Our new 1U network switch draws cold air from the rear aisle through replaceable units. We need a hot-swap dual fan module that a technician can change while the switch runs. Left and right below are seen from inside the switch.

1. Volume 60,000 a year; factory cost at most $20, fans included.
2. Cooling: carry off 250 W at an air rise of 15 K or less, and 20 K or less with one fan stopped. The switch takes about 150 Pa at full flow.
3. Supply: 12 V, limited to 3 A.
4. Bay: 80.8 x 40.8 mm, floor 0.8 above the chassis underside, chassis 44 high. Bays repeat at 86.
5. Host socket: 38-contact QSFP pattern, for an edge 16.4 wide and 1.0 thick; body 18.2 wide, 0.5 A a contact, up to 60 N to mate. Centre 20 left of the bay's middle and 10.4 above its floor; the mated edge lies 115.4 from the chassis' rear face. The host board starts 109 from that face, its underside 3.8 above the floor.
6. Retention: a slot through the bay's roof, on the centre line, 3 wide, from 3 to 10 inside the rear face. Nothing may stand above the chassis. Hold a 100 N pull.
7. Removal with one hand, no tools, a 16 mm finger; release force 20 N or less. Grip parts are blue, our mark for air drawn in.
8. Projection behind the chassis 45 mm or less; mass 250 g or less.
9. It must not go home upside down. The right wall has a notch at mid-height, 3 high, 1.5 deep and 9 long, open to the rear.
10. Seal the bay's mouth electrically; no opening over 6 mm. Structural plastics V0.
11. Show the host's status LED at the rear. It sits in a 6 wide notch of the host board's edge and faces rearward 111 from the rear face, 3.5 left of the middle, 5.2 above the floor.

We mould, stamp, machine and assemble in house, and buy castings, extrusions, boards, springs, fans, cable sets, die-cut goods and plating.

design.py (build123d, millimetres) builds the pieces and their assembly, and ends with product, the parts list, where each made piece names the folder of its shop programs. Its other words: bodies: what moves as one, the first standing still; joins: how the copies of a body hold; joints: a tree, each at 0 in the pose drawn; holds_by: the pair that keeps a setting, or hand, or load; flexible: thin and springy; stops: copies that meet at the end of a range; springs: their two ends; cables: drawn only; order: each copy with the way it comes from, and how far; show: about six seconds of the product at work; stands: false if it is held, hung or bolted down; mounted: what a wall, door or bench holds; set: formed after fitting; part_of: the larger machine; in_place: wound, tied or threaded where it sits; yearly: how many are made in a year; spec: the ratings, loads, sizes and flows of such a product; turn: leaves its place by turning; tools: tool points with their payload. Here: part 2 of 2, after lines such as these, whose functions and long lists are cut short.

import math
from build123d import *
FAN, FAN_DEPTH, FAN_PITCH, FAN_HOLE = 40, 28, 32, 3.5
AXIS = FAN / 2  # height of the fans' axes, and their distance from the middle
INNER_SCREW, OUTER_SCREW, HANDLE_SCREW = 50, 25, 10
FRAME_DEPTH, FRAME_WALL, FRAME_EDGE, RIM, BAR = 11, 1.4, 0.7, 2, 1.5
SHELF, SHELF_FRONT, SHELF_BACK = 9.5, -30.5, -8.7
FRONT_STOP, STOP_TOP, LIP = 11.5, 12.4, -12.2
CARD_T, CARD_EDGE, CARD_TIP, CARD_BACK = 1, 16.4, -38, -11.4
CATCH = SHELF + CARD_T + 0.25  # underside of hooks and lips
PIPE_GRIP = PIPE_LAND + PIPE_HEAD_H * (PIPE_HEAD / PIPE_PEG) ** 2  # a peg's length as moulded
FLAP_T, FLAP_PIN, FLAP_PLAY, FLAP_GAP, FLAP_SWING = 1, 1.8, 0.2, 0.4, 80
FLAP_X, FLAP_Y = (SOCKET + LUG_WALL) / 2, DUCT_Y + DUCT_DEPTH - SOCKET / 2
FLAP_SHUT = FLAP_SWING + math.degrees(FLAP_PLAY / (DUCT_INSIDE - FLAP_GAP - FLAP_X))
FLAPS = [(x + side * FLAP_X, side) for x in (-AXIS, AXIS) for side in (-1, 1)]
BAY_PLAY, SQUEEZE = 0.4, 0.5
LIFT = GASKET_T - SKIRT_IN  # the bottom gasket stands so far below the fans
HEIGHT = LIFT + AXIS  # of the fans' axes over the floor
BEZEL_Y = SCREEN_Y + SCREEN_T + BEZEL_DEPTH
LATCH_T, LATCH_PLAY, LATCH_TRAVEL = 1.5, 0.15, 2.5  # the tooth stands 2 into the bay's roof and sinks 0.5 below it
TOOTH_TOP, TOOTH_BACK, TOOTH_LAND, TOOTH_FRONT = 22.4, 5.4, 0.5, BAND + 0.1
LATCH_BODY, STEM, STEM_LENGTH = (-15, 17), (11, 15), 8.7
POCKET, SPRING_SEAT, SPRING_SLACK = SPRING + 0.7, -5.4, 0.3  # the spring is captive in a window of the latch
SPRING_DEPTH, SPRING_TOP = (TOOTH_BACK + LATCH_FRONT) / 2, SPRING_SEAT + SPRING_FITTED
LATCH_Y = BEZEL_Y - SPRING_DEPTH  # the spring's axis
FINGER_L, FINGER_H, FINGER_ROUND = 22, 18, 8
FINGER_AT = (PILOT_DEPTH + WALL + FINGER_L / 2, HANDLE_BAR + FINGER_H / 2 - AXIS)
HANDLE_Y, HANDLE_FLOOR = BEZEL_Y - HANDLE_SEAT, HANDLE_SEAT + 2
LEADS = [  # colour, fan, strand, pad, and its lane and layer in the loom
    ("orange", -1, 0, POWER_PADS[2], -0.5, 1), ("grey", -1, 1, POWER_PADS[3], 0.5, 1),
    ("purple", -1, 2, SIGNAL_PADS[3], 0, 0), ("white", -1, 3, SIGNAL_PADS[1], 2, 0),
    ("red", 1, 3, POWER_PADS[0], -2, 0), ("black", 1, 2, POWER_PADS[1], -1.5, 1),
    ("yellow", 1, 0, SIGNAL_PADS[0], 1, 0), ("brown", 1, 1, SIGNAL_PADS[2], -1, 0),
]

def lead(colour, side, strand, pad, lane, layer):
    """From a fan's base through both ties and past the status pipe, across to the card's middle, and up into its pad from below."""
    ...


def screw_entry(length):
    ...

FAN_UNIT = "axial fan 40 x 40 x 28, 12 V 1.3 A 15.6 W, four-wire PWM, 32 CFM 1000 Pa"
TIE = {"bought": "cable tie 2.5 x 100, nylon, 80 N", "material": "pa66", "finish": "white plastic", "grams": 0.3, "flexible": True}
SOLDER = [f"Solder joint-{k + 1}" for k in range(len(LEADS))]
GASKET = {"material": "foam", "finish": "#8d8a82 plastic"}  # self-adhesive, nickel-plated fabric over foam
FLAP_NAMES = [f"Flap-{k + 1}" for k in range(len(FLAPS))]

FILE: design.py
FLAP_STEPS = [{"put": [name], "turn": {"at": [x, FLAP_Y, HEIGHT], "axis": [0, 0, side], "angle": FLAP_SWING}, "from": [0, 1, 0], "travel": 10}  # laid in shut
              for name, (x, side) in zip(FLAP_NAMES, FLAPS)]
STICKER = {"material": "PET", "finish": "white plastic", "grams": 0.05, "flexible": True}
product = {
    "name": "Hot-swap dual fan module",
    "yearly": 60000,
    "part_of": "1U network switch",
    "stands": False, "mounted": ["Bezel-1"],  # the bay holds it by the bezel's band and flange

    "pieces": {
        "Carrier": {"folder": "carrier", "material": "PC-ABS V0", "finish": "black plastic"},
        "Card": {"folder": "card", "material": "FR4", "finish": "green plastic"},
        "Light pipe": {"folder": "light_pipe", "material": "PC", "finish": "clear", "set": True},
        "Status pipe": {"folder": "status_pipe", "material": "PC", "finish": "clear"},
        "Flap": {"folder": "flap", "material": "PC-ABS V0", "finish": "black plastic"},
        "Duct": {"folder": "duct", "material": "PC-ABS V0", "finish": "#9c1c2a plastic"},
        "Screen": {"folder": "screen", "material": "stainless steel 304", "finish": "stainless steel"},
        "Top gasket": {"folder": "top_gasket", **GASKET},
        "Bottom gasket": {"folder": "top_gasket", **GASKET},
        "Side gasket": {"folder": "side_gasket", **GASKET},
        "Bezel": {"folder": "bezel", "material": "PC-ABS V0", "finish": "black plastic"},
        "Latch": {"folder": "latch", "material": "stainless steel 304", "finish": "stainless steel"},
        "Latch spring": {"folder": "latch_spring", "material": "stainless steel 304", "finish": "stainless steel"},
        "Slide strip": {"folder": "slide_strip", "material": "PET", "finish": "white plastic"},
        "Button": {"folder": "button", "material": "PC-ABS V0", "finish": "#1f5fbf plastic"},
        "Handle": {"folder": "handle", "material": "PC-ABS V0", "finish": "#1f5fbf plastic"},
        "Fan frame": {"bought": FAN_UNIT, "material": "pbt, glass-filled", "finish": "black plastic", "grams": 34},
        "Fan rotor": {"bought": FAN_UNIT, "material": "pbt, glass-filled, on a steel ring magnet", "finish": "black plastic", "grams": 19},
        "Inner screw": screw_entry(INNER_SCREW),
        "Outer screw": screw_entry(OUTER_SCREW),
        "Handle screw": screw_entry(HANDLE_SCREW),
        "Hub label": {"bought": "self-adhesive label, round, 23", **STICKER, "finish": "#c4c6c8 plastic"},
        "Top label": {"bought": "self-adhesive label 10 x 42", **STICKER},
        "Side label": {"bought": "self-adhesive label 11 x 28", **STICKER},
        "Copper tape": {"bought": "copper foil tape 7 wide, conductive adhesive", "material": "copper", "finish": "copper", "grams": 0.03, "flexible": True},
        "Solder joint": {"bought": "solder, tin-silver-copper", "material": "tin", "finish": "tin", "grams": 0.01},  # melted on with each lead
        "Bundle tie": TIE,
        "Lead tie": TIE,
    },
    "bodies": {"frame": ["Carrier-1"], "left rotor": ["Fan rotor-1"], "right rotor": ["Fan rotor-2"], "latch": ["Latch-1", "Button-1"],
               **{name.lower(): [name] for name in FLAP_NAMES}},
    "joins": [
        ["Card-1", "Carrier-1", "snap"], ["Light pipe-1", "Carrier-1", "stake"], ["Button-1", "Latch-1", "snap"],
        *[[gasket, "Screen-1", "glue"] for gasket in ("Top gasket-1", "Bottom gasket-1", "Side gasket-1", "Side gasket-2")],
        ["Copper tape-1", "Top gasket-1", "glue"], ["Slide strip-1", "Screen-1", "glue"],
        ["Side label-1", "Fan frame-1", "glue"], *[[joint, "Card-1", "solder"] for joint in SOLDER],
        *[[f"{label}-{k}", f"Fan frame-{k}", "glue"] for label in ("Hub label", "Top label") for k in (1, 2)],
    ],
    "joints": [
        {"name": "left fan", "type": "hinge", "on": "frame", "moves": "left rotor", "at": [-AXIS, FRAME_DEPTH, HEIGHT], "axis": [0, 1, 0]},
        {"name": "right fan", "type": "hinge", "on": "frame", "moves": "right rotor", "at": [AXIS, FRAME_DEPTH, HEIGHT], "axis": [0, 1, 0]},
        {"name": "latch", "type": "slide", "on": "frame", "moves": "latch", "at": [0, LATCH_Y, HEIGHT + STEM[0]], "axis": [0, 0, -1], "range": [0, LATCH_TRAVEL]},
        *[{"name": name.lower(), "type": "hinge", "on": "frame", "moves": name.lower(), "at": [x, FLAP_Y, HEIGHT], "axis": [0, 0, side], "range": [0, FLAP_SHUT], "holds_by": "load"}
          for name, (x, side) in zip(FLAP_NAMES, FLAPS)],
    ],
    "stops": [
        *[{"joint": "latch", "at": at, "between": ["Latch-1", "Bezel-1"]} for at in (0, LATCH_TRAVEL)],
        *[{"joint": name.lower(), "at": at, "between": [name, stop]} for k, name in enumerate(FLAP_NAMES) for at, stop in ((0, f"Duct-{k // 2 + 1}"), (FLAP_SHUT, "Screen-1"))],
    ],
    "springs": [{"copy": "Latch spring-1", "from": ["frame", [0, LATCH_Y, HEIGHT + SPRING_SEAT]], "to": ["latch", [0, LATCH_Y, HEIGHT + SPRING_TOP]]}],
    "cables": [lead(*row) for row in LEADS],

    "order": [
        {"put": ["Bezel-1"]},
        {"put": ["Handle-1"], "from": [0, 1, 0], "travel": 10},
        {"put": ["Handle screw-1", "Handle screw-2"], "from": [0, -1, 0], "travel": 30},
        {"group": "catch", "steps": [{"put": ["Latch-1"]}, {"put": ["Latch spring-1"], "from": [1, 0, 0], "travel": 10}]},
        {"put": ["@catch"], "from": [0, -1, 0], "travel": 30},
        {"group": "screen", "steps": [{"put": ["Screen-1"]}, {"put": ["Slide strip-1"], "from": [0, 1, 0], "travel": 10}]},
        {"put": ["@screen"], "from": [0, -1, 0], "travel": 15},
        *[{"group": f"duct {k + 1}", "steps": [{"put": [f"Duct-{k + 1}"]}, *FLAP_STEPS[2 * k:2 * k + 2]]} for k in (0, 1)],
        *[{"put": [f"@duct {k}"], "from": [0, -1, 0], "travel": 30} for k in (1, 2)],
        {"put": [f"Outer screw-{k}" for k in range(1, 6)], "from": [0, 1, 0], "travel": 65},
        {"put": ["Button-1"], "from": [0, 1, 0], "travel": 40},
        *[{"put": [f"Fan frame-{k}", f"Fan rotor-{k}"], "from": [0, -1, 0], "travel": 35} for k in (1, 2)],
        {"put": ["Hub label-1", "Hub label-2"], "from": [0, -1, 0], "travel": 10},
        {"put": ["Status pipe-1"], "from": [0, -1, 0], "travel": 80},
        {"put": ["Lead tie-1", "Lead tie-2"], "in_place": "tied"},
        {"put": ["Carrier-1"], "from": [0, -1, 0], "travel": 20},
        {"put": [f"Inner screw-{k}" for k in range(1, 5)], "from": [0, -1, 0], "travel": 95},
        {"group": "card", "steps": [{"put": ["Card-1"]}, {"put": SOLDER, "from": [0, 0, 1], "travel": 5}]},
        {"put": ["@card"], "turn": {"at": [-AXIS, LIP, LIFT + CATCH], "axis": [1, 0, 0], "angle": -18}, "path": [[0, -2, 0.6], [0, 0, 30]]},
        {"put": ["Bundle tie-1"], "in_place": "tied"},
        {"put": ["Light pipe-1"], "path": [[-PIPE_GRIP - 0.05, 0, 0], [0, -45, 0]]},
        {"put": ["Top gasket-1", "Top label-1", "Top label-2"], "from": [0, 0, 1], "travel": 10},
        {"put": ["Copper tape-1"], "from": [0, 0, 1], "travel": 10},
        {"put": ["Bottom gasket-1"], "from": [0, 0, -1], "travel": 10},
        {"put": ["Side gasket-1", "Side label-1"], "from": [-1, 0, 0], "travel": 10},
        {"put": ["Side gasket-2"], "from": [1, 0, 0], "travel": 10},
    ],
    "show": [
        {"move": {"latch": LATCH_TRAVEL}, "seconds": 0.8}, {"move": {"latch": 0}, "seconds": 0.5},
        {"move": {"left fan": 1440, "right fan": 1440}, "seconds": 3, "steady": True},
        {"move": {"left fan": 1680, "flap-3": FLAP_SHUT, "flap-4": FLAP_SHUT}, "seconds": 0.5, "steady": True},  # the right fan stops, and its flaps shut
        {"move": {"left fan": 2160}, "seconds": 1, "steady": True},
    ],
    "spec": {
        "volts": 12, "watts": 31, "grams": 195,  # the host limits the current, and a stalled fan switches itself off
        "mates": [["Fan frame-1", "fan 40"], ["Carrier-1", "fan 40 seat"], ["Duct-1", "fan 40 seat"]],
        "swap": {"pull": [0, 1, 0], "grip": "Handle-1", "release": "latch", "tools": False},
        "air": {"in": [0, 1, 0], "watts": 250, "rise": 15},
        "loads": [
            {"on": "Handle-1", "newtons": 100, "way": [0, 1, 0], "at": [0, HANDLE_Y + FINGER_AT[0] + FINGER_L / 2, HEIGHT + FINGER_AT[1]]},
            {"on": "Card-1", "newtons": 60, "way": [0, 1, 0], "at": [-AXIS, CARD_TIP, LIFT + SHELF + CARD_T / 2]},
            {"on": "Latch-1", "newtons": 100, "way": [0, -1, 0], "at": [0, BEZEL_Y - TOOTH_BACK, LIFT + FAN + 2 * BAY_PLAY]},
        ],
    },
}
